**Background**

A rental firm hires out warehouse equipment by the week. Its customers want a driverless pallet stacker: a small forklift that finds its own way, picks up a pallet and sets it down on the floor or on a conveyor. The units move to a new site every few weeks, meet unfamiliar people and get knocked about.

**Goals**

- Carry 1,200 kg on a EUR 1 pallet, its centre 600 mm from the pallet's near end. Set it on open-legged conveyors up to 900 mm high, and raise it there within 10 s.
- Travel at 1.3 m/s or more with a full load, and stop from full speed within 1.3 m.
- Turn within a radius of 1,750 mm.
- Run 7.7 hours on a charge at a mean draw of 600 W.
- Let a person drive it by hand. The handle must bear a push or pull of 300 N along the truck.
- Let a site mechanic change a damaged outer panel or a battery with hand tools.

**Constraints**

- At most 2,150 mm long, 950 mm wide, 2,200 mm high and 850 kg.
- It enters the pallet lengthwise, through openings 227.5 mm wide and 100 mm high on either side of a 145 mm block.
- The firm's floor chargers give 48 V and 60 A through two contacts 80 mm apart. They meet the truck 30 mm above the floor and press up with 50 N each.
- Level indoor floors with dips of up to 10 mm; IP52.
- ISO 3691-4 applies. The truck must detect people on every side.
- 300 trucks a year, at a works cost below 30,000 euros, with at most 60,000 euros of tooling for the outer panels.
- The maker is a steel fabricator that builds industrial trucks. Its largest milling machine takes work 2,000 mm long, 900 mm wide and 500 mm high.

# The design

**Carrying 1,200 kg on a light truck**

I measure from the pallet's near end, where x = 0, with the body on the plus side. The load is 11.8 kN at x = -600.

A counterbalanced truck would be the simplest to drive up to a conveyor. But with an axle 100 mm behind the stop, the load's moment is 1,200 × 0.7 = 840 kg·m. The length limit leaves about 970 mm for the body, so even 850 kg standing entirely at its rear wall gives only 850 × 0.87 = 740 kg·m. It tips. I therefore put legs under the forks, which the open-legged conveyors allow.

Load rollers stand at x = -768 and the drive wheel at x = 470, 1,238 apart. The rollers take (600 + 470)/1,238 = 86% of the load. With the truck's own share that is about 590 kg each, on rollers rated at 900. At the mast's foot a leg sees 5.8 kN × 940 mm = 5.5 kN m. Two 15 mm bars with 10 mm plates between them make a box of 57 cm³, so the stress is 96 MPa in S355.

Fork and leg must share a 100 mm opening. Each fork is a channel 188 wide and 63 deep, folded from 5 mm S355, and the leg lies inside it. The fork's top is at 90, which leaves 10 above and about 20 a side. The roller reaches the underside of the top sheet, so that sheet has a window over it. The folded channel alone would see about 335 MPa at the heel's toe. Two 12 mm ribs in each fork bring that to 5.9 kN × 610 mm × 39 mm / 119 cm⁴ = 118 MPa. Four 25 mm heels lead the moment up into the carriage plate.

**Lifting under a 2.2 m ceiling**

A pallet's underside hangs 100 below the fork's top. I choose a lift of 1,030, which puts the underside at 1,020.

A ram that lifts the carriage directly needs its stroke twice over, plus about 230 of piston and gland. Even for the 910 that the brief demands, it would reach 2,080 from a foot 30 off the floor, and the sensor head still has to go on top. A ram of half the stroke, with two leaf chains over sheaves on its crosshead, stays inside the mast. The price is double the force: load and carriage weigh 13.1 kN, so the ram pushes 26.2 kN. On a 50 mm bore that is 133 bar. The 32 mm rod, taken as free at its top over 585 mm, buckles at 78 kN.

To raise the forks at 120 mm/s the ram needs 7.1 l/min, or 1.57 kW at that pressure, so I buy a 2.2 kW power pack. A check valve holds the load and a burst valve sits in the cylinder's foot.

The chains pull 765 from the load's centre and the mast rollers are 585 apart. Each of the four bears 7.7 kN from the load, and under 9 with the carriage's weight; they are rated at 31. The uprights are rolled 90 × 40 channels with the track milled to 63 for rollers of 62.5. Each bears 5 kN m on 42 cm³, or 120 MPa.

**One wheel that drives, steers and stops**

Two fixed drive wheels would steer by their difference in speed, but the load rollers can't swivel inside an 85 mm space, so they would scrub sideways. One wheel that steers ±90° lets the truck pivot about the middle of the roller axle. Its front corner then sweeps 1,563.

The motor gives 1.5 kW at 3,500 rpm. Through 28:1 a 230 mm wheel runs at 1.5 m/s with 110 N m, 300 at peak. Rolling takes about 44 N m fully laden and 0.5 m/s² takes another 112, which falls within the peak. The brake's 12 N m becomes 336 at the wheel, or 2.9 kN at the floor. That stops 1,950 kg at 1.5 m/s².

At a friction of 0.6 the brake needs 4.9 kN on the wheel. Stiff castors would lift the drive wheel in a dip, so the two stabilisers are softly sprung. I estimate 5.0 kN on the wheel of an empty truck in a 10 mm dip, with a new tyre. A shim above each castor comes out when the tyre has worn by 5.

Turning the laden wheel on the spot takes about 7 kN × 0.6 × 23 mm = 97 N m. A 400 W servo with a 40:1 gearbox and an 18:90 gear pair gives about 200, at 90°/s. A slewing ring carries the wheel, and two posts stop it at 93°.

**A frame that won't fit under the mill**

At 300 a year, cut and welded plate needs no tooling beyond jigs, while castings would need patterns and a foundry. But the ring's seat and both gear centres must be true, and the welded frame is far taller than the mill's 500. So the deck that carries the drive is a loose 25 mm plate. Its ring seat is milled with the plate lying flat, then it is fitted out on the bench and held by ten M10.

The outer panels decide the tooling bill. Injection moulds for panels this large would spend the 60,000 euros on one or two of them. The doors and band are ABS sheet bent hot, which needs only simple forms; nine shaped covers are thermoformed in single-sided tools, which ask for 1.2° of draft and generous radii. The lowest 100 mm of the front and sides, where knocks land, is a 5 mm steel skirt. M6 shoulder screws hold most covers, so that the steel and not the plastic bears the preload. A welded skirt couldn't be changed on site, so ten of these screws clamp it to the base plate's edge, with their heads sunk in the sheet.

**Power, leads and the hand control**

Three bought packs hold 3 × 47.7 V × 34.2 Ah = 4.9 kWh. They stand behind the left door, under one clamp with two nuts. Two copper pads under the nose meet the charger.

Leads to the carriage run in two conduits over a pulley on the crosshead, so they move with the chains. Head leads run inside the mast covers. The traction motor's leads hang in a slack loop over the steering axis.

The tiller drives only between 56 and 76° from its raised stop, and a gas spring raises it when it is let go. With the tiller upright, a 300 N push at 0.8 m puts 10 kN on its 8 mm stop pin. That is about 100 MPa in double shear, but half of it over the 7.5 mm between knuckle and lug is also some 750 MPa in bending, so the pin is hardened 42CrMo4. The 30 mm spindle sees about 100 MPa in bending.

**Putting it together**

Frame and carriage are welded in jigs and coated. Skirt, rollers and castors go on, the fitted deck slides in from the front, and the wheel drive comes up from below with its motor from above. The cylinder goes in, the carriage is lowered into the mast, then crosshead and chains follow. Electrics, most covers and the tiller come last, so they come off first in service.

**Against the brief**

- Payload 1,200 kg: to be tested. Legs, mast, forks and rollers hold a still load by the sums above. The heels' throats are the hardest worked, at an estimated 220 MPa against a yield of 345. Fatigue there and in the welds must be worked out before release.
- Conveyor height: met, 1,020 mm for 900. Time: met, 1,030/120 = 8.6 s of 10 for the whole lift.
- Speed: met, 1.5 m/s for 1.3. Stopping: about 1.05 m with 0.2 s of delay; to be tested.
- Turning radius: met, 1,563 mm of 1,750.
- Size: met, 1,934 × 820 × 1,990 mm of 2,150 × 950 × 2,200, with the tiller up. Mass: met, 750 kg of 850.
- Running time: met with new packs, 4,890 Wh / 600 W = 8.15 h to empty; 7.7 hours use 94% of the charge. Missed once they have aged by more than 6%, so packs of more capacity are needed.
- Pallet and charger fit: met; the pads are 80 apart and 30 above the floor.
- Handle, 300 N: to be tested; the stop pin's bending is the point to watch, as 42CrMo4 yields at about 900 MPa. A 10 mm pin would halve the stress.
- Changing panels and batteries: to be tested. The skirt slides off forward once 10 + 2 = 12 screws are out, its own and the lower one of each corner guard, all reached from outside. Its hold under knocks is to be tested too: its foot is 83 below the base plate's underside and the screws are 10 above it, so 1 kN at the foot pulls them with 8.3 kN in all. A door has eight screws, but a pack also needs the tie rod in front of it taken out, and the carriage's cover needs its conduits unthreaded.
- Dips of 10 mm: missed with a worn tyre. The castors rise only 10, and wear takes up to 5 of that before the shim comes out, so a deeper dip than 5 can lift the drive wheel. They need to rise 15, on softer springs. With a new tyre, to be tested; the estimate above leaves the brake only 0.1 kN of wheel load to spare, before braking shifts any weight to the rollers.
- IP52: foam strips, grommets and a filter fan serve it; to be tested.
- People on every side: missed with the forks down. The shield and pallet stop then hide a wedge on each flank, large enough for a circle of 240 mm. Below a lift of 150 the truck, when it drives itself, may only go straight, at 0.3 m/s. That doesn't detect anyone, so before release each flank needs a safety scanner of its own that covers the wedge, within the 950 mm of width. Still to be worked out are its place beside the carriage, a bracket that stands up to knocks, its view past the pallet and the way of its lead; the model lacks these flank scanners. The rest of ISO 3691-4 is to be tested.
- Cost and tooling: not costed; the parts list and the nine forming tools have yet to be priced. Welded plate, bent sheet, single-sided forming tools and bought drives serve them.

Two weak spots remain. Soft castors let an empty truck start to lean at an estimated 1.0 m/s² sideways, until a castor's stop catches it at 1.9°, so the traction drive's speed limit must fall with the steering angle, which isn't in the model yet, and keep the truck under 0.8 m/s²: in a bend of 1.25 m radius, that is 1.0 m/s. And a full load's far end sinks by an estimated 18 mm, which is partly why the travel height is 150.

design.py (build123d, millimetres) builds the pieces and their assembly, and ends with product, the parts list, where each made piece names the folder of its shop programs. Its other words: bodies: what moves as one, the first standing still; joins: how the copies of a body hold; joints: a tree, each at 0 in the pose drawn; flexible: thin and springy; stops: copies that meet at the end of a range; loops: pins that close a linkage; couples: gears, screws, belts and cables; rolls: how it runs on the floor; springs: their two ends; cables: drawn only; order: each copy with the way it comes from, and how far; show: about six seconds of the product at work; along: threaded on before the wire is fixed; window: a spring in windows of both bodies; bends: pressed aside as the other moves; carries: the load of its use; yearly: how many are made in a year; spec: the ratings, loads, sizes and flows of such a product; drives: what moves each axis; tools: tool points with their payload; unit: two parts of one bought reducer or screw. Part 1 of 6:

FILE: design.py
"""Autonomous pallet stacker, 1200 kg. x = 0 at the pallet stop, forks toward -x, left is +y."""
import functools
import math

from build123d import *


SIDES = (-1, 1)  # right, left
UP, DOWN, FORE, AFT, LEFT, RIGHT = (0, 0, 1), (0, 0, -1), (1, 0, 0), (-1, 0, 0), (0, 1, 0), (0, -1, 0)
ON_BASE = (Align.CENTER, Align.CENTER, Align.MIN)
CLEAR = {3: 3.4, 4: 4.5, 5: 5.5, 6: 6.6, 8: 9, 10: 11, 12: 13.5}  # ISO 273, medium
PITCH = {3: 0.5, 4: 0.7, 5: 0.8, 6: 1, 8: 1.25, 10: 1.5, 12: 1.75}  # ISO 261, coarse
SHOULDER_D, SHOULDER_HEAD, SHOULDER_THREAD = 8, 15, 9  # M6 cover screws: the shoulder, not the plastic, bears the preload
COVER_HOLE, CLINCH_D = 9.5, 8.7  # round the shoulder, with room for the plastic to grow; for an M6 clinch nut

# Body covers
WALL, EDGE_R, PAST = 3, 6, 30  # wall, edge radius, run-out of a forming tool past the trim line
FORMED, BOND_LINE = 0.4, 1.5  # room for a formed wall to run thick; an elastic bond that takes it up
DRAFT_ANGLE = 1.2  # on the thermoformed walls
DRAFT = math.tan(math.radians(DRAFT_ANGLE))
INNER, NOSE, CORNER_R = 405, 747, 45  # inside of the covers: half width, front, corner
SKIN = INNER + WALL
SKIRT_T, SKIRT_X, SKIRT_Z = 5, 210, (35, 138)
BAND_Z, KNEE_Z = (200, 378), 265
BAND_WINDOW = (519, 666, 227, 275)
CHIN = (90, 60, 184)  # half widths and lower edge of the tab over the front scanner
DOOR_X, DOOR_Z, LEAN = 264, (386, 1069), 5
RECESS_HALF, RECESS_ANGLE, RECESS_X = (240, 135), 50, 612  # tiller recess: mouth at foot and top, its sides, its back
WING_L, WING_SCREWS = 48, (30, (50, 340, 630))  # wings of the recess panel behind the doors; their screws, out from the fold and up along it
HATCH, HATCH_GAP, FINGER_D, FINGER_DEEP = (443, 624, 410, 533), 2.5, 26, 3
HINGE_R, HINGE_W, HATCH_SWING = (24, 27), 60, 100  # the hatch's gooseneck hinge
CAMERA_SLOT_Y, SIDE_CAMERA_Z = 172, 238
BACK_X, BEVEL = 214, 48  # rear face of the body and its bevelled corners
GUARD_X, GUARD_Y, GUARD_FOOT = 160, 254, 30
BULGE_X, BULGE_Y, BULGE_Z = 192, 345, (420, 965)
GRIP_Y, GRIP_Z, GRIP_DEEP = (372, 394), ((400, 690), (745, 1020)), 9
TOP_Z, TOP_SLOPE = (1073, 1230), (522, 1120)  # the slope starts at this x and meets the front at this z
TROUGH_HALF, TROUGH_Z = (160, 275), 1108
MAST_NOTCH = (292, 216)
EAR_Z = (1165, 1202, 1226)
LAMP_H, LENS_H, LENS_LEGS, LENS_R, LENS_GAP = 52, 44, (44, 22), 15, 3.5
STOP_BUTTON = (285, 335)
BLOCK, BLOCK_HOLE, TAB_T, DOUBLER_D = (40, 40, 15), 28, 1.5, 100  # bonded inside the covers
PANE_T, LAP = 2, 12  # clear panes before the cameras, and their bonded rim
SEAL_T, SQUEEZE = 5, 1.4  # foam strips in the seams, drawn into what presses them
SEAM_Z, SEAM_H, SILL_H = (TOP_Z[0] + DOOR_Z[1]) / 2, TOP_Z[0] - DOOR_Z[1] + SQUEEZE, 18
FOOT_SEAL, DOOR_SEAL_T, PILLAR_SEAL_H, MEMBRANE_T = (8, 10), 8, 40, 1.5  # the strips under the recess panel and behind the doors; the block in a pillar; the skin of a grommet, which its cables pierce

# Mast covers, head and console
DUCT_T, DUCT_X, DUCT_Y, DUCT_Z = 1.5, (194, 220, 288), (160, 212), (1073, 1700)
HEAD_X, HEAD_HALF, HEAD_Z = (105, 297, 372), 220, (1692, 1870, 1897)  # back, seam, front; foot, eaves, roof
ROOF_HALF, HEAD_CHIN = 68, (304, 1793)
BROW_Z, BROW_HALF, SPOT_ANGLE = (1762, 1874), (112, 132), 23  # recess for blue spot and speaker
CONSOLE_X, CONSOLE_HALF, CONSOLE_Z, CONSOLE_TILT = (288, 363), 152, (1258, 1473), 6.5
CONSOLE_PLATE_T, LIDAR_BRACKET_T = 6, 5
CONSOLE_NOTCH, CONSOLE_FIX_Z = (20, 1342, 1456), 1314  # in its sides: depth, foot and top; height of its two screws
CONSOLE_RIM, POCKET_DEEP = CONSOLE_X[0] + 3, 10  # its rim stands on a seal; a pocket closes each notch
MAST_PANE_T, MAST_PANE_Z, MAST_TAB = 5, (1080, 1724), (28, 8)  # clear guard between the operator and the lift; width and thickness of its tabs
MAST_GAP_HALF = DUCT_Y[0] - DUCT_T - 0.5
SCREEN, SCREEN_Y, BUTTON_Y = (216, 160), -22, 120
LIDAR_X, LIDAR_D, LIDAR_TOP, FOOT_D, FOOT_H, FOOT_SPACER = 290, 86, 1990, 126, 20, 5
ANTENNA_AT, STUD_D = (166, 132), 16

# Forks, for a EUR 1 pallet (EN 13698-1), carriage and shield
FORK_L, FORK_W, FORK_H, FORK_Y, FORK_TOP = 1182, 188, 63, 186, 90
FORK_T, FORK_R, RIB_T = 5, 7, 12
HEEL_T, HEEL_X, HEEL_Z, HEEL_R = 25, (10, 76), (108, 330), 30  # x: toe and throat; z: throat and top; radius of the throat
FORK_FOOT = FORK_TOP - FORK_H
TAPER_X, TIP_L, TIP_W, TIP_H = -960, 87, 76, 29
ROLLER_WINDOW = (92, 104)
STOP_T, STOP_L, STOP_HALF, STOP_Z = 4, 56, 314, 116
STOP_NOTCH = (78, 14)  # half width, and depth in the top flange: it leaves the pallet sensor a cone of 18 degrees
SHIELD_X, SHIELD_HALF, SHIELD_Z = (60, 82, 92, 138), (320, 165), (30, 367, 567)  # x: front at foot and top, flank, rim
PANEL_HALF = (265, 105)  # the shield's middle panel at the floor and at the top
HOLLOW_HALF, HOLLOW_Z, HOLLOW_DEEP = (150, 40), 495, 12  # the wedge sunk in that panel
OPENING_HALF, OPENING_Z, EYE = 56, 284, (100, 26)
CARRIAGE_X, ARCH_HALF = (120, 140), 58
CHEEK_Y, CHEEK_T, CHEEK_END = 130, 20, 252
GUIDE_Z = (115, 700)  # at rated load each roller bears 8.6 kN, 800 MPa on its track
CHEEK_TOP = GUIDE_Z[1] + 30
SENSOR_X, SENSOR_Z, SENSOR_PITCH = 100, (205, 455), 70  # ledges of the scanner and the camera
LIFT = 1030
TRAVEL_LIFT = 150  # from here up, the scanner between the legs sees both flanks, and ahead under a fully laden pallet

# Chassis and mast
BULK_X, BULK_TOP, BULK_EAR = (262, 282), 1040, (228, 290, 1105)
BULK_HALF = (INNER - WALL - 0.8, INNER - WALL - 2.8)  # under the guards, and behind the doors
BASE_T, WELL_D = 20, 330
DECK_Z = (350, 375)
DECK_SCREW_Y, DECK_LUG, DECK_LUG_X = (105, 280, 345), (60, 40, 20), 656  # the deck is screwed to the bulkhead, and to a lug on each side frame
FRAME_T, FRAME_WINDOW, FRAME_TAB = 12, (318, 590, 408, 1000), (540, 580, 1095)
LEG_L, LEG_Z, LEG_GAP, LEG_BAR_T, LEG_PLATE_T = 880, (22, 80), 99, 15, 10
ROLLER_X, ROLLER_D, ROLLER_W, AXLE_D = -768, 85, 95, 20
ROLLER_WASHER_T, AXLE_PIN_D, AXLE_PIN_Z, PUNCH_D = 1.8, 5, (13, 60), 6
MAST_X, MAST_HALF, MAST_TOP, CHANNEL = 217, 195, 1792, (90, 40, 14)  # channel: depth, flange, wall
TRACK = 63  # milled in the channel, for combined rollers of 62.5
MAST_PLATE_T, GUIDE_ROLLER_D, GUIDE_STUB_D, STUB_BEVEL = 12, 62.5, 30, 5
CASTOR_X, CASTOR_Y, CASTOR_D, CASTOR_TRAIL, CASTOR_PLATE = 520, 300, 80, 32, (134, 110)
CASTOR_SHIM_T = 5  # taken out once the drive tyre has worn by as much
CASTOR_CROWN, CASTOR_PIVOT, CASTOR_STOP_R, CASTOR_SWING = (-14, -20), (28, -64), 28, (-4, 9.5)  # the arm lets the wheel drop by 4 and rise by 10
CASTOR_SPRING, CASTOR_SPRING_AT = (25, 3, 76, 60), (-28, 45)  # outside, wire, free and fitted length: a castor bears 0.29 kN, and 0.46 when 10 up
CASTOR_Z = SKIRT_Z[1] - BASE_T - CASTOR_SHIM_T
SCANNER_X, SCANNER_Z, SCANNER_H = 696, 223, (48, 32)  # front scanner: axis, seat; heights of body and hood
WAY_D, NOTCH_R, DECK_WAYS, LEFT_WAY = 40, 15, ((314, -222), (668, -230)), (303, 200)  # cable ways
BULKHEAD_WAYS, SHELF_WAYS = ((-48, 420), (-35, 215), (98, 905)), ((325, -225), (325, -40), (325, 130))
DUCT_WAY, CONSOLE_WAYS, TILLER_WAY_Z, TILLER_WAY_D = (274, 182), ((-70, 1310), (-70, 1058)), 440, 20

# Lift
RAM_X, BARREL_D, BORE_D, ROD_D, BARREL_Z, GLAND_D, GLAND_L = 205, 60, 50, 32, (392, 1135), 66, 55
VENT_D, VENT_AT, BREATHER = 3, (20, 10), (8, 4)  # the air over the piston leaves through the gland, toward the guide rod: passage, its corner, seat of the filter
SEAT_T, SEAT_GUSSET_T, COLLAR_T, COLLAR_Z, LUG_Z = 25, 20, 12, 958, 212
COLLAR_D, COLLAR_RELIEF = 80, (20, 4)  # the chain lugs pass it by 6; half width and depth of the gap in its seam, behind the guide rod
GUIDE_X, GUIDE_D, GUIDE_BORE = 250, 20, 20.5
GUIDE_L = MAST_TOP + MAST_PLATE_T + 3 - COLLAR_Z - COLLAR_T  # its top floats in the mast top's bore
CROSSHEAD, CROSSHEAD_Z, SHEAVE_Z = (-25, 65, 65, 70), 1160, 1205  # block: x from and to, width, height
SHEAVE_R, SHEAVE_W, CHAIN_D, CHAIN_Y = 40, 30, 12, 48  # for ISO 4347 leaf chain LH0844, 19.6 over its pins
ANCHOR_Z = (20, 54)  # the anchor's head; the thread under it takes up the chain
BUSH, PRESS = (30, 34, 25), 0.04  # ISO 3547 wrapped bush and its interference
CLIPS = {8: (7.6, 0.9, 11), 12: (11.5, 1.1, 16), 30: (28.6, 1.6, 37)}  # DIN 471: groove, its width, outside of the clip
CLIP = CLIPS[BUSH[0]]
STUB_D, ROD_SPIGOT, PORT_D, PORT_Z, WIRE_HOOK = 25, 18, 16.7, 28, (232, 260)  # the oil ports are G3/8
LOOP_X, LOOP_Y, LOOP_Z, LOOP_D = (110, 126, 252), (88, 112), 1200, 20  # conduits: at the shield, the two falls; centre of the loop
SADDLE, SADDLE_Y, SADDLE_Z = (60, 12, 26), (82, 112), (530, 995)  # their clamps, on the carriage and on the bulkhead
PULLEY_Y, PULLEY_W, PULLEY_ARM_T, SLEEVE_D, SLEEVE_L = 75, 49, 6, 12, 42

# Drive unit
DRIVE_X, WHEEL_D, WHEEL_W, HUB_D = 470, 230, 70, 160
SLEW, SLEW_CIRCLES = (115, 240, 28), (139, 217)
SLEW_RECESS = 2  # faced in the loose deck; it centres the ring, and so sets both meshes
MODULE, RING_TEETH, PINION_TEETH, BACKLASH = 3, 90, 18, 0.15
RING_W, RING_HUB, NECK_D, PINION_W = 25, 5, 90, 28
MESH = MODULE * (RING_TEETH + PINION_TEETH) / 2
SLEW_TOP = DECK_Z[0] + SLEW_RECESS
SLEW_Z = SLEW_TOP - SLEW[2]
RING_Z = SLEW_Z - RING_HUB - RING_W
PINION_Z = RING_Z - 1.5
STEER_ANGLE, ENCODER_ANGLE, POST_R, POST_ANGLES, STOP_POST_D = -90, 146, 156, (-13, 193), 30  # the posts stop the steering at 93 degrees
NIP_GUARD = (38, 42, 57, 65)  # width; half spans of walls, screws and flanges
STEER_PILOT, ENCODER_PILOT = 50, 25
LAY_Y, CASE_FLANGE_T = 80, 12  # the gearbox's layshaft and flange
ADAPTER_D, ADAPTER_H = 164, 30
MOTOR_Z = SLEW_TOP + ADAPTER_H
MOTOR_L, MOTOR_FRAME, MOTOR_PILOT, MOTOR_CIRCLE, MOTOR_SHAFT = 180, 130, 110, 145, 22  # 130 servo flange
SHAFT_L, SOCKET_L, END_PLAY = 55, 40, 2  # the motor's shaft ends short of the floor of the gearbox's socket
SPLINE, SPLINE_PLAY = (6, 18, 5), 0.2  # ISO 14, 6 x 18 x 22, greased; its play takes up that of the pilots
KEY_W = 6  # DIN 6885

# Tiller
TILLER_X, TILLER_Z, TILLER_LEAN, TILLER_SWING, TILLER_TURN = 702, 545, 4, 80, 60
POST_D, POST_H, POST_STEP, CAP_Z = 88, 90, 14, (467, 500)
ARM_W, ARM_T, ARM_FRONT, ARM_Z, HEAD_RAKE = 50, 3, 22, (60, 280, 596), 55
ARM_BACK = -34
BELLY_FACE, BELLY_STROKE = ((47, 206), (41, 258)), 6  # foot and top of the button's pad, which stands upright in the middle of the driving zone
KNUCKLE_R, KNUCKLE_T, TILLER_LUG_T, PIVOT_D, PIN_D = 35, 6, 8, 12, 8
SPRING_FOOT, SPRING_TOP, TURN_PIN_R = (24, -42), (-8, 178), 35
LOBE_R, PARKED, DRIVING = 38.5, (-8, 5), (56, 76)  # lobes on the knuckles, and the tiller's angles at which they face their sensors
TILT_SENSOR, TILT_SCREW_X = (28, 8, 5.5), -17
COIL_D, COIL_WIRE, COIL_TURNS, COIL_PITCH, COIL_LEG, COIL_PRELOAD = 47, 3.5, 4, 3.7, 38, 40  # centring spring: 1.8 N m from the middle, 4.5 at full turn
COIL_ROOM, COIL_SWEEP, COIL_DEEP, CENTRING_PIN_R = (20.5, 27.5, 41.5), 82, 20, 30  # its pocket: radii of the ring and of the legs' sweep

# Electrics
PACK, PACK_AT, TIE_Y, TIE_L = (201, 75, 545), (428, 258), 120.5, 580
PUMP_AT, VALVE_Y, FERRULE_L, HOSE_R = (365, -305, 655), (-24, 24), 50, 105  # the hose is EN 853 2SN DN6, which bends to 100
TRAY_T, TRAY = 6, (-222, 130, 440, 985)
SHELF_T, BRACKET_T = 4, 3
BOARD, BOARD_T, BOARD_HOLES, BOARD_LIFT = (150, 100), 1.6, (140, 90), 8
BOARD_ROW, BOARD_PITCH, OUTLET_PITCH, BOARD_INLET, BOARD_INPUTS = 40, 14, 9.5, -52, (-4, 4)
SWITCHED = {"light bands": ("red", "green", "blue"), "signal lamps": ("front white", "rear white", "left amber", "right amber"), "blue spot": ("spot",)}  # plugs and their channels
CHANNELS = {name: BOARD_PITCH * (k - 3) for k, name in enumerate(sum(SWITCHED.values(), ()))}
LAMP_PLUGS = {name: (CHANNELS[channels[0]] + CHANNELS[channels[-1]]) / 2 for name, channels in SWITCHED.items()}
OUTLETS = {name: OUTLET_PITCH * k - 17 for k, name in enumerate(("lidar", "speaker", "sensors", "safety controller", "outputs 1", "outputs 2", "network", "drive logic", "fan"))}
RAIL_L, SAFETY_W, MODULE_W, NETWORK_W = 280, 112, 22.5, 52
SHELF_TOP = BULK_TOP + SHELF_T
TRAY_X = BULK_X[1] + TRAY_T
MAST_PLATE_TOP = MAST_TOP + MAST_PLATE_T
CHARGE_X, CHARGE_Z, CHARGE_PAD, INSULATOR_T = 690, 30, (70, 40, 10), 8
FAN_AT, FAN_D, FAN_PITCH, AIR_SLOT, OUTLET_HALF = (606, 255), 112, 105, (440, 237, 160, 20), 76  # filtered air goes in through the deck, up past the computers and out behind the tiller
BUSBAR, BUSBAR_Y, BUSBAR_Z, STUD_PITCH = (180, 30, 30), 268, (1008, 962), 20  # plus above minus


# Planes, sketches and features that many pieces share

def level(z):
    return Plane.XY.offset(z)


def across(x):
    """Seen along x: the sketch's axes are y and z."""
    return Plane.YZ.offset(x)


def side(y):
    """Seen from the right: the sketch's axes are x and z, and it extrudes toward -y."""
    return Plane.XZ.offset(-y)


def seat(x, y, z, way=UP):
    """A place whose z axis points the given way."""
    return Plane((x, y, z), x_dir=LEFT if abs(way[0]) == 1 else FORE if way[0] == 0 else None, z_dir=way).location


def polar(radius, angle):
    return radius * math.cos(math.radians(angle)), radius * math.sin(math.radians(angle))


def ring_of(circle, count, z, way=UP, start=0):
    return [seat(*polar(circle / 2, start + 360 * k / count), z, way) for k in range(count)]


def grid_of(x, y, z, way=UP):
    return [seat(i * x / 2, j * y / 2, z, way) for i in (SIDES if x else (0,)) for j in (SIDES if y else (0,))]


def on(places, seats):
    return [place * s for place in (places if isinstance(places, list) else [places]) for s in seats]


def outline(plane, points):
    """A closed sketch; a corner's third number is its radius."""
    with BuildSketch(plane) as sketch:
        with BuildLine():
            Polyline(*[p[:2] for p in points], close=True)
        make_face()
        for p in points:
            if len(p) > 2 and p[2]:
                fillet(sketch.vertices().sort_by_distance((p[0], p[1], 0))[0], p[2])
    return sketch.sketch


def panel(plane, u0, u1, v0, v1, radius=0):
    return outline(plane, [(u0, v0, radius), (u1, v0, radius), (u1, v1, radius), (u0, v1, radius)])


def both_u(points):
    return [*points, *[(-p[0], *p[1:]) for p in reversed(points)]]


def both_v(points):
    return [*points, *[(p[0], -p[1], *p[2:]) for p in reversed(points)]]


def folded(plane, points, thickness, bends):
    """The section of a folded sheet: the metal lies left of the line through the points. One radius, or one for each bend."""
    ways = [(Vector(b) - Vector(a)).normalized() for a, b in zip(points, points[1:])]
    near, far = [], []
    for p, a, b, radius in zip(points, [ways[0], *ways], [*ways, ways[-1]], (0, *bends, 0) if isinstance(bends, tuple) else [bends] * len(points)):
        turn = a.cross(b).Z
        radii = (0, 0) if abs(turn) < 1e-6 else (radius + thickness, radius) if turn > 0 else (radius, radius + thickness)
        mitre = Vector(p) + Vector(-a.Y - b.Y, a.X + b.X) * (thickness / (1 + a.dot(b)))
        near.append((*p, radii[0]))
        far.append((mitre.X, mitre.Y, radii[1]))
    return outline(plane, near + far[::-1])


def block(x0, x1, y0, y1, z0, z1, radius=0, mode=Mode.ADD):
    extrude(panel(level(z0), x0, x1, y0, y1, radius), z1 - z0, mode=mode)


def boss(places, d, height, mode=Mode.ADD):
    with Locations(places):
        Cylinder(d / 2, height, align=ON_BASE, mode=mode)


def turned(points, mode=Mode.ADD):
    """Revolves a profile of (diameter, z) about z."""
    revolve(outline(Plane.XZ, [(p[0] / 2, *p[1:]) for p in points]), Axis.Z, mode=mode)


def drill(seats, d, depth):
    """Holes that go in at the seats."""
    with Locations(seats):
        Cylinder(d / 2, depth, align=(Align.CENTER, Align.CENTER, Align.MAX), mode=Mode.SUBTRACT)


def pierce(seats, d):
    """Holes through a cover's drafted wall."""
    drill(on(seats, [Pos(0, 0, 2)]), d, WALL + 4)


def cut_off(point, normal):
    """Takes away all that lies beyond a plane."""
    split(bisect_by=Plane(point, z_dir=normal), keep=Keep.BOTTOM)


def facet(a, b, c, outward):
    normal = (Vector(b) - Vector(a)).cross(Vector(c) - Vector(a))
    cut_off(a, normal if normal.dot(Vector(outward)) > 0 else -normal)


def creases(part):
    """The edges at which two faces meet at an angle."""
    faces = {}
    for face in part.faces():
        for edge in face.edges():
            faces.setdefault(edge, []).append(face)
    return ShapeList(e for e, f in faces.items() if len(f) == 2 and f[0].normal_at(e @ 0.5).get_angle(f[1].normal_at(e @ 0.5)) > 3)


def formed_skin(form, *trim, room=None):
    """The sheet that lines a hollow tool of this form, trimmed to a box."""
    add(form)
    add(room or form.solid().offset_3d(None, -WALL, kind=Kind.INTERSECTION), mode=Mode.SUBTRACT)
    block(*trim, mode=Mode.INTERSECT)


def other_hand(part):
    with BuildPart() as mirrored:
        add(part)
        mirror(about=Plane.XZ, mode=Mode.REPLACE)
    return mirrored.part


def front_at(z):
    """x of the body's leaning front."""
    return NOSE + WALL - (z - DOOR_Z[0]) * math.tan(math.radians(LEAN))


def recess_side():
    """The left side of the tiller recess: x runs up along the fold, y into the recess."""
    foot, top = (Vector(front_at(z), y, z) for y, z in zip(RECESS_HALF, DOOR_Z))
    normal = Vector(FORE).rotate(Axis.Y, -LEAN).rotate(Axis((0, 0, 0), top - foot), -RECESS_ANGLE)
    return Plane(foot, x_dir=top - foot, z_dir=normal)


def wing_face():
    """Where the left door lies on the recess panel's wing: x runs out from the panel, y up along its fold."""
    door = recess_side().offset(-WALL)
    fold = door.intersect(across(RECESS_X))
    rising = fold.direction * math.copysign(1, fold.direction.Z)
    return Plane(level(DECK_Z[1]).intersect(fold), x_dir=rising.cross(door.z_dir), z_dir=door.z_dir)


# Where the units stand and their screws sit

DRIVE = Pos(DRIVE_X, 0, 0)
WHEEL = seat(DRIVE_X, 0, WHEEL_D / 2, RIGHT)
MOTOR = Pos(DRIVE_X, 0, MOTOR_Z)
STEER = DRIVE * Rot(0, 0, STEER_ANGLE) * Pos(MESH, 0, DECK_Z[1])
ENCODER = DRIVE * Rot(0, 0, ENCODER_ANGLE) * Pos(MESH, 0, DECK_Z[1])
PINION = Pos(0, 0, PINION_Z - DECK_Z[1])
ROLLERS = [seat(ROLLER_X, s * FORK_Y, ROLLER_D / 2, (0, s, 0)) for s in SIDES]
CASTORS = [Pos(CASTOR_X, s * CASTOR_Y, CASTOR_Z) for s in SIDES]
CASTOR_WHEELS = [seat(CASTOR_X - CASTOR_TRAIL, s * CASTOR_Y, CASTOR_D / 2, LEFT) for s in SIDES]
CASTOR_ARM = seat(CASTOR_PIVOT[0], 0, CASTOR_PIVOT[1], LEFT)
CASTOR_SPRING_SEATS = [seat(CASTOR_SPRING_AT[0], s * CASTOR_SPRING_AT[1], CASTOR_CROWN[1], DOWN) for s in SIDES]
CASTOR_SPRINGS = on(CASTORS, CASTOR_SPRING_SEATS)
GUIDES = [seat(MAST_X, s * (CHEEK_Y + CHEEK_T), z, (0, s, 0)) for s in SIDES for z in GUIDE_Z]
SHEAVES = [seat(RAM_X, s * (CHAIN_Y - SHEAVE_W / 2), SHEAVE_Z, (0, s, 0)) for s in SIDES]
MAST_ANCHORS = [Pos(RAM_X + SHEAVE_R, s * CHAIN_Y, COLLAR_Z + COLLAR_T) for s in SIDES]
FORK_ANCHORS = [Pos(RAM_X - SHEAVE_R, s * CHAIN_Y, LUG_Z + SEAT_T) for s in SIDES]
UPRIGHTS = [Pos(MAST_X, s * MAST_HALF, 0) * Rot(0, 0, 90 + 90 * s) for s in SIDES]
POST = Pos(TILLER_X, 0, DECK_Z[1])
TILLER = Pos(TILLER_X, 0, TILLER_Z) * Rot(0, -TILLER_LEAN, 0)
TILLER_HEAD = Pos(0, 0, ARM_Z[2] + 6) * Rot(0, -HEAD_RAKE, 0)
SPRING_ENDS = (Vector(TILLER_X + polar(*SPRING_FOOT)[0], 0, TILLER_Z + polar(*SPRING_FOOT)[1]), (TILLER * Pos(SPRING_TOP[0], 0, SPRING_TOP[1])).position)
SPRING_L = (SPRING_ENDS[1] - SPRING_ENDS[0]).length
GAS_SPRING = Plane(SPRING_ENDS[0], x_dir=LEFT, z_dir=SPRING_ENDS[1] - SPRING_ENDS[0]).location
TILLER_LUG_Y = ARM_W / 2 - ARM_T + 0.5
LUG_SPAN = 2 * (TILLER_LUG_Y + TILLER_LUG_T)
KNUCKLE_Y = ARM_W / 2 - ARM_T - KNUCKLE_T / 2
TILT_SENSORS = [Pos(TILLER_X, s * (TILLER_LUG_Y - 0.5 - TILT_SENSOR[1] / 2), CAP_Z[1]) for s in SIDES]
TILT_SEAT = seat(TILT_SCREW_X, 0, TILT_SENSOR[2])
COIL = POST * Pos(0, 0, POST_H - COIL_DEEP + COIL_WIRE / 2)
COIL_TIPS = [(COIL_LEG, s * (PIN_D + COIL_WIRE) / 2, z) for s, z in zip(SIDES, (0, COIL_TURNS * COIL_PITCH))]
PACKS = [Pos(PACK_AT[0], PACK_AT[1] + k * (PACK[1] + 0.5), DECK_Z[1] + BRACKET_T) for k in (-1, 0, 1)]
PACK_TOP = DECK_Z[1] + BRACKET_T + PACK[2]
TIE_RODS = [Pos(PACK_AT[0], PACK_AT[1] + s * TIE_Y, PACK_TOP + BRACKET_T) for s in SIDES]

LAMP_X = front_at(SHELF_TOP + LAMP_H) - WALL - CORNER_R - 1
BODY_CORNERS = [(LAMP_X, s * (INNER - CORNER_R), SHELF_TOP + LAMP_H / 2) for s in SIDES]
HEAD_CORNERS = [(HEAD_X[0] + WALL + CORNER_R + 0.6, s * (HEAD_HALF - (HEAD_X[1] - HEAD_X[0] - CORNER_R) * DRAFT - WALL - CORNER_R - 0.5), MAST_PLATE_TOP + LAMP_H / 2) for s in SIDES]
LAMPS = [Plane(at, x_dir=(way, 0, 0), z_dir=(0, 0, way * s)).location for way, corners in ((1, BODY_CORNERS), (-1, HEAD_CORNERS)) for s, at in zip(SIDES, corners)]
LAMP_HOLES, LED_R = ((-43, 33), (33, -20)), CORNER_R - DUCT_T - 2
LAMP_SCREWS = [seat(*((lamp * Pos(*hole)).position + Vector(0, 0, DUCT_T - LAMP_H / 2))) for lamp in LAMPS for hole in LAMP_HOLES]
LENS_END_Y = INNER - CORNER_R - LENS_LEGS[1]
FRONT_PANES = [Pos(front_at(DOOR_Z[1]), 0, DOOR_Z[1]) * Rot(0, -LEAN, 0) * Pos(-WALL - PANE_T / 2, 0) * Rot(0, 0, turn) for turn in (180, 0)]
STOP_BUTTONS = [Pos(STOP_BUTTON[0], s * STOP_BUTTON[1], TOP_Z[1]) for s in SIDES]
ROOF_FALL = (HEAD_Z[2] - HEAD_Z[1]) / (HEAD_HALF - ROOF_HALF)
ANTENNAS = [seat(ANTENNA_AT[0], s * ANTENNA_AT[1], HEAD_Z[2] - (ANTENNA_AT[1] - ROOF_HALF) * ROOF_FALL - (HEAD_X[1] - ANTENNA_AT[0]) * DRAFT, (-DRAFT, s * ROOF_FALL, 1)) for s in SIDES]
BROW = seat(HEAD_X[2] - 8, 0, BROW_Z[1], FORE) * Rot(SPOT_ANGLE, 0, 0)
BLUE_SPOT, SPEAKER = BROW * Pos(-58, -58), BROW * Pos(50, -60)
CONSOLE = seat(CONSOLE_X[1], 0, CONSOLE_Z[0], FORE) * Rot(-CONSOLE_TILT, 0, 0) * Pos(0, (CONSOLE_Z[1] - CONSOLE_Z[0]) / 2)
BUTTONS, KEY_SWITCH = [CONSOLE * Pos(BUTTON_Y, v) for v in (72, 30, -12)], CONSOLE * Pos(BUTTON_Y, -68)
LIDAR = Pos(LIDAR_X, 0, HEAD_Z[2])

LEDGES = [Pos(SENSOR_X, 0, z) for z in SENSOR_Z]
SCANNERS = [seat(SCANNER_X, 0, SCANNER_Z, DOWN), LEDGES[0] * Rot(0, 180, 0), Pos(SENSOR_X, 0, LEG_Z[0] + LEG_PLATE_T) * Rot(0, 0, 180)]
SIDE_CAMERAS = [Pos(sum(BAND_WINDOW[:2]) / 2, s * (INNER - 16), SIDE_CAMERA_Z) * Rot(0, 0, 90 * s) for s in SIDES]
CAMERAS = [*[Pos(672, s * 235, SHELF_TOP) for s in SIDES], *SIDE_CAMERAS, LEDGES[1] * Pos(0, 0, BRACKET_T) * Rot(0, 0, 180)]
PALLET_SENSOR = seat(CARRIAGE_X[0], 53, 93, AFT)  # looks through the stop at the pallet's middle block
LIMIT_SWITCHES = [seat(BULK_X[0], -CHEEK_Y - CHEEK_T / 2, z, AFT) for z in (LEG_Z[1] + TRAVEL_LIFT, CHEEK_TOP + LIFT - 15)]  # they see the right cheek's edge below the travel height, and in the last 15 of the lift
MAST_PANE_X = BULK_X[1] - MAST_PANE_T
MAST_TABS = [Pos(MAST_PANE_X, s * (CHEEK_Y + CHEEK_T / 2)) for s in SIDES]
SENSOR_NUTS = [*[switch * seat(0, 0, BULK_X[0] - x, DOWN) for switch, x in zip(LIMIT_SWITCHES, (BULK_X[1], MAST_PANE_X))], PALLET_SENSOR, seat(TILLER_X, 0, DECK_Z[0], DOWN)]
WIRE_ENCODER = seat(BULK_X[0], -88, 150, AFT) * Rot(0, 0, 90)
MAIN_SWITCH = Pos(535, -330, DECK_Z[1])
FAN, FAN_SEATS = Pos(*FAN_AT, DECK_Z[1]), grid_of(FAN_PITCH, FAN_PITCH, 20)
POWER_BOARD = seat(TRAY_X + BOARD_LIFT, -138, 790, FORE)
RAIL = seat(TRAY_X, -70, 925, FORE)
SAFETY, NETWORK = RAIL * Pos(-52, 0), RAIL * Pos(106, 0)
*SAFE_OUTPUTS, SAFE_MOTION = [SAFETY * Pos((SAFETY_W - MODULE_W) / 2 + k * (MODULE_W + 0.1), 0) for k in (1, 2, 3)]
PLUS_BAR, MINUS_BAR = BUSBARS = [seat(BULK_X[1], BUSBAR_Y, z, FORE) for z in BUSBAR_Z]
BURST_VALVE = seat(RAM_X, -BARREL_D / 2, BARREL_Z[0] + PORT_Z, RIGHT)
PULLEY = seat(sum(LOOP_X[1:]) / 2, PULLEY_Y, LOOP_Z, LEFT)
PULLEY_ARM_SEATS = [seat(s * 17, 24, -PULLEY_ARM_T, DOWN) for s in SIDES]
SADDLES = [seat(x, sum(SADDLE_Y) / 2, z, AFT) for x, z in zip((CARRIAGE_X[0], BULK_X[0]), SADDLE_Z)]

# Boxed units: width, height, depth and place
TRAY_UNITS = {
    "Traction drive": (130, 130, 55, seat(TRAY_X, 58, 540, FORE)),
    "Steering drive": (80, 110, 40, seat(TRAY_X, -70, 540, FORE)),
    "Pump controller": (85, 110, 50, seat(TRAY_X, -170, 540, FORE)),
    "Main fuse": (36, 60, 36, seat(TRAY_X, 80, 670, FORE)),
    "Branch fuse": (20, 56, 30, seat(TRAY_X, 45, 670, FORE), seat(TRAY_X, -130, 670, FORE)),
    "Precharge relay": (30, 56, 36, seat(TRAY_X, -45, 670, FORE)),
    "Contactor": (56, 56, 62, seat(TRAY_X, 0, 670, FORE), seat(TRAY_X, -90, 670, FORE), seat(TRAY_X, -170, 670, FORE)),
    "Converter 24 V": (62, 100, 38, seat(TRAY_X, 0, 795, FORE)),
    "Converter 12 V": (62, 100, 38, seat(TRAY_X, 80, 795, FORE)),
}
SHELF_UNITS = {
    "Navigation computer": (160, 190, 50, Pos(440, -115, SHELF_TOP)),
    "Vision computer": (130, 130, 50, Pos(440, 105, SHELF_TOP)),
    "Wireless router": (90, 70, 30, Pos(440, -300, SHELF_TOP)),
    "Buzzer": (44, 44, 30, Pos(440, 300, SHELF_TOP)),
}
UNITS = TRAY_UNITS | SHELF_UNITS
FLANGE_T, FLANGE_W = 3, 13


def unit_screws(units):
    return [s for _, height, _, *places in units.values() for s in on(places, grid_of(0, height + FLANGE_W, FLANGE_T))]


def flanks(y, spots):
    """Seats on both sides of the robot, facing outward."""
    return [seat(x, s * y, z, (0, s, 0)) for s in SIDES for x, z in spots]


DOOR_SPOTS = [*[(x, z) for x in (290, 307) for z in (404, 990)], (505, 397)]
TOP_SPOT, FINGER_SPOT = (560, 1085), (HATCH[1] - FINGER_D / 2 - 3, sum(HATCH[2:]) / 2)
HATCH_HINGE = Pos(HATCH[0] - 20, WALL - INNER, FINGER_SPOT[1])
FINGER_SEAT = flanks(FRAME_T / 2, [FINGER_SPOT])[0]
WING = wing_face()
WING_SEATS = [seat(x, s * y, z, (WING.z_dir.X, s * WING.z_dir.Y, WING.z_dir.Z)) for s in SIDES for x, y, z in (WING.from_local_coords((WING_SCREWS[0], v)) for v in WING_SCREWS[1])]
DOOR_SCREWS = [*flanks(SKIN, DOOR_SPOTS), *on(WING_SEATS, [Pos(0, 0, WALL)])]
PILLAR_SCREWS = [seat(BACK_X, s * 300, z, AFT) for s in SIDES for z in (398, 1010)]
TOP_BACK_SEATS = [seat(BACK_X, s * 250, TOP_SPOT[1], AFT) for s in SIDES]
TOP_SCREWS = on([*flanks(SKIN, [TOP_SPOT]), *TOP_BACK_SEATS], [Pos(0, 0, (FRAME_TAB[2] - TOP_SPOT[1] + SHOULDER_HEAD / 2) * DRAFT)])
STANDOFFS = on(PILLAR_SCREWS + TOP_BACK_SEATS, [Pos(0, 0, BACK_X - BULK_X[0])])
GUARD_SPOT, SKIRT_SPOT = (sum(BULK_X) / 2, 168), (sum(BULK_X) / 2, 92)
GUARD_BEVEL_SCREWS = [seat(GUARD_X + BEVEL / 2, s * (INNER - BEVEL / 2), GUARD_SPOT[1], (-0.5, s / 2, 0)) for s in SIDES]
GUARD_SCREWS = [*flanks(INNER, [GUARD_SPOT, SKIRT_SPOT]), *GUARD_BEVEL_SCREWS]
GUARD_POST_L = (BULK_X[0] - GUARD_X - BEVEL / 2) * math.sqrt(2) - WALL - FORMED
GUARD_POSTS = [Plane(g.position, x_dir=(1, s, 0), z_dir=(1, -s, 0)).location * Pos(0, 0, WALL + FORMED) for s, g in zip(SIDES, GUARD_BEVEL_SCREWS)]
SKIRT_SCREWS = on([*flanks(INNER, [(x, SKIRT_Z[1] - BASE_T / 2) for x in (330, 500, 670)]), *[seat(NOSE, y, SKIRT_Z[1] - BASE_T / 2, FORE) for y in (-300, -100, 100, 300)]], [Pos(0, 0, WALL + 0.1)])  # the shoulder ends 0.1 short of the base plate, so the head clamps the steel
BAND_BLOCKS = [*[Pos(x, s * (INNER - BLOCK_HOLE), DECK_Z[0]) * Rot(0, 0, 90 * s) for s in SIDES for x in (306, 610)], *[Pos(NOSE - BLOCK_HOLE, s * 290, DECK_Z[0]) for s in SIDES]]
BAND_SCREWS = on(BAND_BLOCKS, [Pos(0, 0, DECK_Z[1] - DECK_Z[0])])
CONSOLE_BLOCKS = flanks(CONSOLE_HALF - WALL - BOND_LINE - BLOCK_HOLE - BLOCK[2] / 2 * DRAFT, [(CONSOLE_X[0] + BLOCK[2] / 2, CONSOLE_FIX_Z)])
CONSOLE_SCREWS = on(CONSOLE_BLOCKS, [seat(-BLOCK[2] / 2 - CONSOLE_PLATE_T, 0, 0, AFT)])
CONSOLE_PLATE_SCREWS = [seat(CONSOLE_X[0], s * 135, z, FORE) for s in SIDES for z in (1000, 1026)]
MAST_PANE_SCREWS = [*on(MAST_TABS, [seat(0, 0, z, AFT) for z in (MAST_PANE_Z[0] + 14, CONSOLE_Z[0] + 16)]), *[seat(MAST_PANE_X, s * (CONSOLE_HALF - 28), CONSOLE_Z[1] - 16, AFT) for s in SIDES],
                    *on(MAST_TABS, [seat(MAST_PANE_T, 0, MAST_PANE_Z[1] - 14, FORE)])]
DUCT_SPOTS = [(DUCT_X[0] + 10, z) for z in (1100, 1390, 1660)]
DUCT_SCREWS = flanks(MAST_HALF + DUCT_T, DUCT_SPOTS)
HEAD_SPOTS = [(HEAD_X[1] - 10, z) for z in (1731, 1847)]
HEAD_SCREWS = flanks(HEAD_HALF - 2.5 * DRAFT, HEAD_SPOTS)
HEAD_CHEEK_Y = HEAD_HALF - WALL - TAB_T - (HEAD_X[1] - HEAD_SPOTS[0][0]) * DRAFT
SHIELD_SCREWS = flanks(SHIELD_HALF[0] - 1.5 * DRAFT, [(sum(CARRIAGE_X) / 2 - 1, z) for z in (120, 320)])
FOOT_SEATS, LIDAR_SEATS = ring_of(108, 4, 8, start=45), ring_of(64, 4, 12, DOWN, 45)
LIDAR_BRACKET_SCREWS = [seat(185, s * 30, MAST_PLATE_TOP + LIDAR_BRACKET_T) for s in SIDES]
MAST_SEATS = [seat(s * (CHANNEL[0] - CHANNEL[2] - 2) / 2, CHANNEL[2] / 2 + 1, MAST_PLATE_TOP) for s in SIDES]
LIFT_STOP_SEAT = seat(0, CHANNEL[2], GUIDE_Z[1] + LIFT + GUIDE_ROLLER_D / 2 + 8, LEFT)  # its head ends the upper roller's way
GUIDE_SCREW = seat(GUIDE_X, 0, COLLAR_Z, DOWN)
SLEW_SEATS = ring_of(SLEW_CIRCLES[1], 12, DECK_Z[1], start=15)
RING_SEATS = ring_of(SLEW_CIRCLES[0], 8, 14, DOWN, 22.5)
ADAPTER_SEATS = ring_of(SLEW_CIRCLES[0], 4, ADAPTER_H - 14)
SLEW_INNER_TAPS = ring_of(SLEW_CIRCLES[0], 8, SLEW[2], start=22.5) + ring_of(SLEW_CIRCLES[0], 4, SLEW[2])
CYLINDER_SCREW = seat(RAM_X - STUB_D / 2 - 19.9, 0, BARREL_Z[0] - 11, AFT)
MOTOR_SEATS = ring_of(MOTOR_CIRCLE, 4, 12, start=45)
CASE_SEATS = [seat(*polar(100, a), -CASE_FLANGE_T, DOWN) for a in (15, 165, 205, 250, 290, 335)]
WHEEL_SEATS = ring_of(100, 8, 26, start=22.5)
STEER_SEATS, ENCODER_SEATS = ring_of(100, 4, 12, start=45), ring_of(64, 2, FLANGE_T)
NIP_GUARDS = on([STEER, ENCODER], [Pos(-1, 0, DECK_Z[0] - DECK_Z[1])])
NIP_GUARD_SCREWS = on(NIP_GUARDS, grid_of(0, 2 * NIP_GUARD[2], -BRACKET_T, DOWN))
CASTOR_SEATS = grid_of(105, 80, -6, DOWN)
DECK_LUGS, DECK_LUG_SEATS = [Pos(DECK_LUG_X, s * (INNER - FRAME_T - DECK_LUG[1] / 2), DECK_Z[1]) for s in SIDES], grid_of(30, 0, DECK_LUG[2])
DECK_EDGE_SCREWS = [seat(BULK_X[0], s * y, sum(DECK_Z) / 2, AFT) for s in SIDES for y in DECK_SCREW_Y]
POST_SEATS = ring_of(66, 4, DECK_Z[0] - DECK_Z[1], DOWN, 45)
TILLER_HEAD_SEATS = flanks(ARM_W / 2, [(-2, ARM_Z[2] - z) for z in (15, 45)])
SENSOR_SEATS = grid_of(0, SENSOR_PITCH, -BRACKET_T, DOWN)
CAMERA_SCREWS = on(CAMERAS[:2], grid_of(0, SENSOR_PITCH, -SHELF_T, DOWN)) + on(CAMERAS[2:], SENSOR_SEATS)
LEG_SCANNER_SCREWS = on(SCANNERS[2], grid_of(0, SENSOR_PITCH, -LEG_PLATE_T, DOWN))
STIRRUP_SEATS = [seat(-52, s * 30, DECK_Z[0] - SIDE_CAMERA_Z - BRACKET_T, DOWN) for s in SIDES]
LEDGE_SEATS = [seat(CARRIAGE_X[0] - SENSOR_X - BRACKET_T, s * 70, 22, AFT) for s in SIDES]
HANGER_SCREWS = on(Pos(SCANNER_X, 0, DECK_Z[0]), grid_of(0, 200, -BRACKET_T, DOWN))
CHARGE_SCREWS = on(Pos(CHARGE_X, 0, SKIRT_Z[1] - BASE_T), grid_of(0, 200, -BRACKET_T, DOWN))
CHARGE_PADS = [Pos(CHARGE_X, s * 40, CHARGE_Z) for s in SIDES]
PAD_SEATS, INSULATOR_SEATS = grid_of(44, 0, CHARGE_PAD[2] + INSULATOR_T), grid_of(44, 0, 0, DOWN)
CABLE_LUGS = [pad * Pos(0, 0, CHARGE_PAD[2]) * Rot(0, 0, 90 * s) for s, pad in zip(SIDES, CHARGE_PADS)]
PUMP_PORT = seat(40, 55, 0, LEFT)
HOSE_END = Pos(*PUMP_AT) * PUMP_PORT
PUMP_SCREWS = [seat(BULK_X[0], PUMP_AT[1] + s * 41, PUMP_AT[2], AFT) for s in SIDES]
TRAY_SCREWS = [seat(TRAY_X, y, z, FORE) for y in (TRAY[0] + 10, TRAY[1] - 10) for z in (TRAY[2] + 10, TRAY[3] - 10)]
SHELF_SPOTS = (330, 500)
SHELF_SCREWS = [seat(x, s * (INNER - FRAME_T / 2), SHELF_TOP) for s in SIDES for x in SHELF_SPOTS]
PANEL_SCREWS = [*[seat(RECESS_X - 19, s * 100, DECK_Z[1] + BRACKET_T) for s in SIDES], *[seat(RECESS_X - 19, s * 50, SHELF_TOP) for s in SIDES]]
CLINCH_NUTS = on(PANEL_SCREWS[2:], [seat(0, 0, -SHELF_T - BRACKET_T, DOWN)]) + on(Pos(CHARGE_X, 0, CHARGE_Z + BRACKET_T), PAD_SEATS) + on(WING_SEATS, [seat(0, 0, -BRACKET_T, DOWN)])
BOARD_SEATS = grid_of(*BOARD_HOLES, BOARD_T)
RAIL_SEATS, BUSBAR_SEATS = grid_of(RAIL_L - 20, 0, 1), grid_of(BUSBAR[0] + FLANGE_W, 0, FLANGE_T)
SWITCH_SEATS, WIRE_SEATS = grid_of(86, 0, FLANGE_T), grid_of(76, 0, FLANGE_T)


# Covers

def wrap_line(back, thickness, z):
    return folded(level(z), [(back, INNER), (NOSE, INNER), (NOSE, -INNER), (back, -INNER)], thickness, CORNER_R)


def make_skirt():
    with BuildPart() as skirt:
        extrude(wrap_line(SKIRT_X, SKIRT_T, SKIRT_Z[0]), SKIRT_Z[1] - SKIRT_Z[0])
        drill(flanks(INNER + SKIRT_T, [SKIRT_SPOT]), SHOULDER_HEAD + 4, SKIRT_T)  # a screw of the corner guard lies sunk here
        drill(SKIRT_SCREWS, SHOULDER_D + 0.5, SKIRT_T)
        boss(SKIRT_SCREWS, SHOULDER_HEAD + 1, SKIRT_T, Mode.SUBTRACT)  # sinks the heads
    return skirt.part


def make_band():
    with BuildPart() as band:
        extrude(wrap_line(SKIRT_X, WALL, BAND_Z[0]), BAND_Z[1] - BAND_Z[0])
        extrude(outline(across(NOSE), both_u([(CHIN[0], BAND_Z[0]), (CHIN[1], CHIN[2], 10)])), WALL)
        extrude(outline(side(0), [(SKIRT_X, KNEE_Z), (DOOR_X, BAND_Z[1]), (SKIRT_X, BAND_Z[1])]), SKIN, both=True, mode=Mode.SUBTRACT)
        extrude(panel(side(0), *BAND_WINDOW, 16), SKIN, both=True, mode=Mode.SUBTRACT)
    return band.part


def door_form(inset):
    fold = recess_side().offset(-inset)
    with BuildPart() as form:
        block(DOOR_X, NOSE + PAST, 0, SKIN - inset, DOOR_Z[0] - PAST, DOOR_Z[1] + PAST)
        cut_off((front_at(DOOR_Z[0]) - inset / math.cos(math.radians(LEAN)), 0, DOOR_Z[0]), Vector(FORE).rotate(Axis.Y, -LEAN))
        cut_off(fold.origin, fold.z_dir)
        for y, radius in ((SKIN, CORNER_R + WALL), (sum(RECESS_HALF) / 2, 13)):
            fillet(form.edges().sort_by_distance((front_at(sum(DOOR_Z) / 2), y, sum(DOOR_Z) / 2))[0], radius - inset)
    return form.part


@functools.cache
def make_left_door():
    outer, inner, fold = door_form(0), door_form(WALL), recess_side()
    deep = [(front_at(z) - RECESS_X - WALL) / math.sin(math.radians(RECESS_ANGLE)) for z in DOOR_Z]
    height, sill = DOOR_Z[1] - DOOR_Z[0], BODY_CORNERS[1][2] - LENS_H / 2 - LENS_GAP
    with BuildPart() as door:
        add(outer)
        add(inner, mode=Mode.SUBTRACT)
        block(DOOR_X, NOSE + PAST, 0, SKIN, *DOOR_Z, mode=Mode.INTERSECT)
        extrude(outline(fold, [(-PAST, deep[0]), (height + 2 * PAST, deep[1] - 10), (height + 2 * PAST, 400), (-PAST, 400)]), 2 * WALL, both=True, mode=Mode.SUBTRACT)
        extrude(panel(side(SKIN), LAMP_X - LENS_LEGS[0] - LENS_GAP, NOSE + PAST, sill, TOP_Z[1], LENS_R + LENS_GAP), CORNER_R + LENS_LEGS[1] + 8, mode=Mode.SUBTRACT)  # signal lamp
        extrude(panel(across(LAMP_X), CAMERA_SLOT_Y, SKIN - WALL - 1, sill, TOP_Z[1], 12), 2 * CORNER_R, mode=Mode.SUBTRACT)  # camera slot
        drill(DOOR_SCREWS, COVER_HOLE, WALL)
    return door.part


def make_right_door():
    blank = other_hand(make_left_door())
    with BuildPart() as door:
        add(blank)
        extrude(panel(side(-INNER), *HATCH, 16), WALL, mode=Mode.SUBTRACT)
    return door.part

def make_hatch():
    x0, x1, z0, z1 = HATCH
    with BuildPart() as hatch:
        extrude(panel(side(-INNER), x0 + HATCH_GAP, x1 - HATCH_GAP, z0 + HATCH_GAP, z1 - HATCH_GAP, 16 - HATCH_GAP), WALL)
        extrude(panel(side(-INNER), x1 - 18, x1 + PAST, FINGER_SPOT[1] - FINGER_D / 2, FINGER_SPOT[1] + FINGER_D / 2, 5), WALL, mode=Mode.SUBTRACT)  # finger notch
    return hatch.part


def make_front_pane():
    """Its outer end follows the lens, and meets the lens's seal."""
    end = LENS_END_Y + LENS_R
    with BuildPart() as pane:
        extrude(panel(across(0), CAMERA_SLOT_Y - LAP, end + 4, SHELF_TOP - LAP - DOOR_Z[1], 0, 3), PANE_T / 2, both=True)
        extrude(panel(across(0), LENS_END_Y - LENS_GAP, INNER, BODY_CORNERS[1][2] - LENS_H / 2 - LENS_GAP - DOOR_Z[1], LENS_H, LENS_R + LENS_GAP), PANE_T, both=True, mode=Mode.SUBTRACT)
    return pane.part


def make_side_pane():
    x0, x1, z0, z1 = BAND_WINDOW
    with BuildPart() as pane:
        extrude(panel(side(0), x0 - LAP, x1 + LAP, z0 - LAP, z1 + LAP, 16), PANE_T / 2, both=True)
    return pane.part


def corner_plan(back, half, z):
    """A rear corner of the body, run on past its trim lines."""
    end, narrower = BULK_X[1] + 2 * PAST, (BULK_X[1] - back - BEVEL) * DRAFT
    return outline(level(z), [(back, MAST_HALF - PAST), (back, half - BEVEL), (back + BEVEL - narrower, half - narrower), (end, half + 2 * PAST * DRAFT - 0.1), (end, MAST_HALF - PAST)])


@functools.cache
def guard_form():
    rise = (BACK_X - GUARD_X) / (BAND_Z[1] - KNEE_Z)
    with BuildPart() as form:
        extrude(corner_plan(GUARD_X, INNER, 0), BAND_Z[1] + PAST)
        cut_off((GUARD_X, 0, KNEE_Z), (-1, 0, rise))
        cut_off((GUARD_X + BEVEL, INNER, KNEE_Z), (-1, 1, rise))
        fillet([e for e in creases(form.part) if 1 < e.center().Z < BAND_Z[1] and e.center().Y > MAST_HALF and e.center().X < BULK_X[1]], EDGE_R)
    return form.part


def make_left_guard():
    form = guard_form()
    with BuildPart() as guard:
        formed_skin(form, 0, BULK_X[1] - 0.5, GUARD_Y, SKIN, GUARD_FOOT, BAND_Z[1])
        pierce(GUARD_SCREWS, COVER_HOLE)
    return guard.part


def make_right_guard():
    return other_hand(make_left_guard())


@functools.cache
def pillar_form(inset=0):
    low, high, rise = DOOR_Z[0] - PAST, DOOR_Z[1] + PAST, BACK_X - BULGE_X
    inboard, end, skew = MAST_HALF - PAST, BULK_X[0] + PAST, inset * math.sqrt(2)
    with BuildPart() as grips:
        for z0, z1 in GRIP_Z:
            with BuildSketch(across(BULGE_X)):
                with Locations((sum(GRIP_Y) / 2, (z0 + z1) / 2)):
                    SlotOverall(z1 - z0 + 2 * inset, GRIP_Y[1] - GRIP_Y[0] + 2 * inset, rotation=90)
        extrude(amount=2 * BEVEL, taper=DRAFT_ANGLE)
        cut_off((BULK_X[0] + GRIP_DEEP + skew, SKIN, 0), (1, -1, 0))
        fillet([e for e in creases(grips.part) if e.center().X > BACK_X], 2 + inset)
    with BuildPart() as bulge:
        block(BULGE_X + inset, BACK_X + 10, inboard, SKIN, low, high)
        cut_off((BACK_X + skew, BULGE_Y, 0), (-1, 1, 0))
        for z, way in zip(BULGE_Z, SIDES):
            cut_off(Vector(BACK_X, 0, z) - Vector(-2, 0, way).normalized() * inset, (-2, 0, way))
        fillet([e for e in creases(bulge.part) if e.center().X < BACK_X + 9 and e.center().Y > MAST_HALF], EDGE_R - inset)
    with BuildPart() as form:
        extrude(outline(level(low), [(BACK_X + inset, inboard), (BACK_X + inset, SKIN - BEVEL + inset - skew, EDGE_R - inset), (end, SKIN + PAST - skew), (end, inboard)]), high - low)
        add(bulge.part)
        fillet([e for e in creases(form.part) if MAST_HALF < e.center().Y < SKIN and e.center().X < BACK_X + 5 and DOOR_Z[0] < e.center().Z < DOOR_Z[1]], EDGE_R + inset)
        add(grips.part, mode=Mode.SUBTRACT)
        fillet([e for e in creases(form.part) if GRIP_Y[0] - 5 < e.center().Y < SKIN and DOOR_Z[0] < e.center().Z < DOOR_Z[1]], 4.5 - inset)
    return form.part


@functools.cache
def make_left_pillar():
    form, room = pillar_form(), pillar_form(WALL)
    with BuildPart() as pillar:
        formed_skin(form, 0, BULK_X[0] - 0.5, MAST_HALF + 2, SKIN, DOOR_Z[0] - 4, DOOR_Z[1], room=room)
        drill(PILLAR_SCREWS, COVER_HOLE, WALL)
    return pillar.part


def make_right_pillar():
    return other_hand(make_left_pillar())


@functools.cache
def top_form():
    low, high, waist = TOP_Z[0] - PAST, TOP_Z[1] + PAST, FRAME_TAB[2]
    spread = (TROUGH_HALF[1] - TROUGH_HALF[0]) / (TOP_Z[1] - TROUGH_Z)
    with BuildPart() as recess:
        block(RECESS_X - PAST, NOSE, -INNER, INNER, low, high)
        cut_off((RECESS_X, 0, TOP_Z[0]), (-1, 0, -4 * DRAFT))
        for s in SIDES:
            cut_off((front_at(DOOR_Z[1]), s * RECESS_HALF[1], DOOR_Z[1]), (*polar(-1, -s * RECESS_ANGLE), -4 * DRAFT))
    with BuildPart() as notch:
        block(0, NOSE, -INNER, INNER, low, high)
        cut_off((MAST_NOTCH[0], 0, TOP_Z[0]), (1, 0, -DRAFT))
        for s in SIDES:
            cut_off((0, s * MAST_NOTCH[1], TOP_Z[0]), (0, s, -DRAFT))
    with BuildPart() as form:
        block(BACK_X - PAST, NOSE, -SKIN - PAST, SKIN + PAST, low, TOP_Z[1])
        cut_off((front_at(low), 0, low), Vector(FORE).rotate(Axis.Y, -LEAN))
        cut_off((BACK_X, 0, waist), (-1, 0, DRAFT))
        for s in SIDES:
            cut_off((0, s * SKIN, waist), (0, s, DRAFT))
            cut_off((BULK_X[0], s * SKIN, waist), (-1, s, 2 * DRAFT))
        fillet([form.edges().sort_by_distance((front_at(TOP_SLOPE[1]), s * SKIN, TOP_SLOPE[1]))[0] for s in SIDES], CORNER_R + WALL)
        facet((TOP_SLOPE[0], 0, TOP_Z[1]), (TOP_SLOPE[0], 1, TOP_Z[1]), (front_at(TOP_SLOPE[1]), 0, TOP_SLOPE[1]), UP)
        add(notch.part, mode=Mode.SUBTRACT)
        extrude(outline(across(0), both_u([(TROUGH_HALF[0], TROUGH_Z), (TROUGH_HALF[1] + PAST * spread, high)])), NOSE, mode=Mode.SUBTRACT)  # the tiller's head lies here
        add(recess.part, mode=Mode.SUBTRACT)
        fillet([e for e in creases(form.part) if e.center().Z > low + 1], EDGE_R)
    return form.part
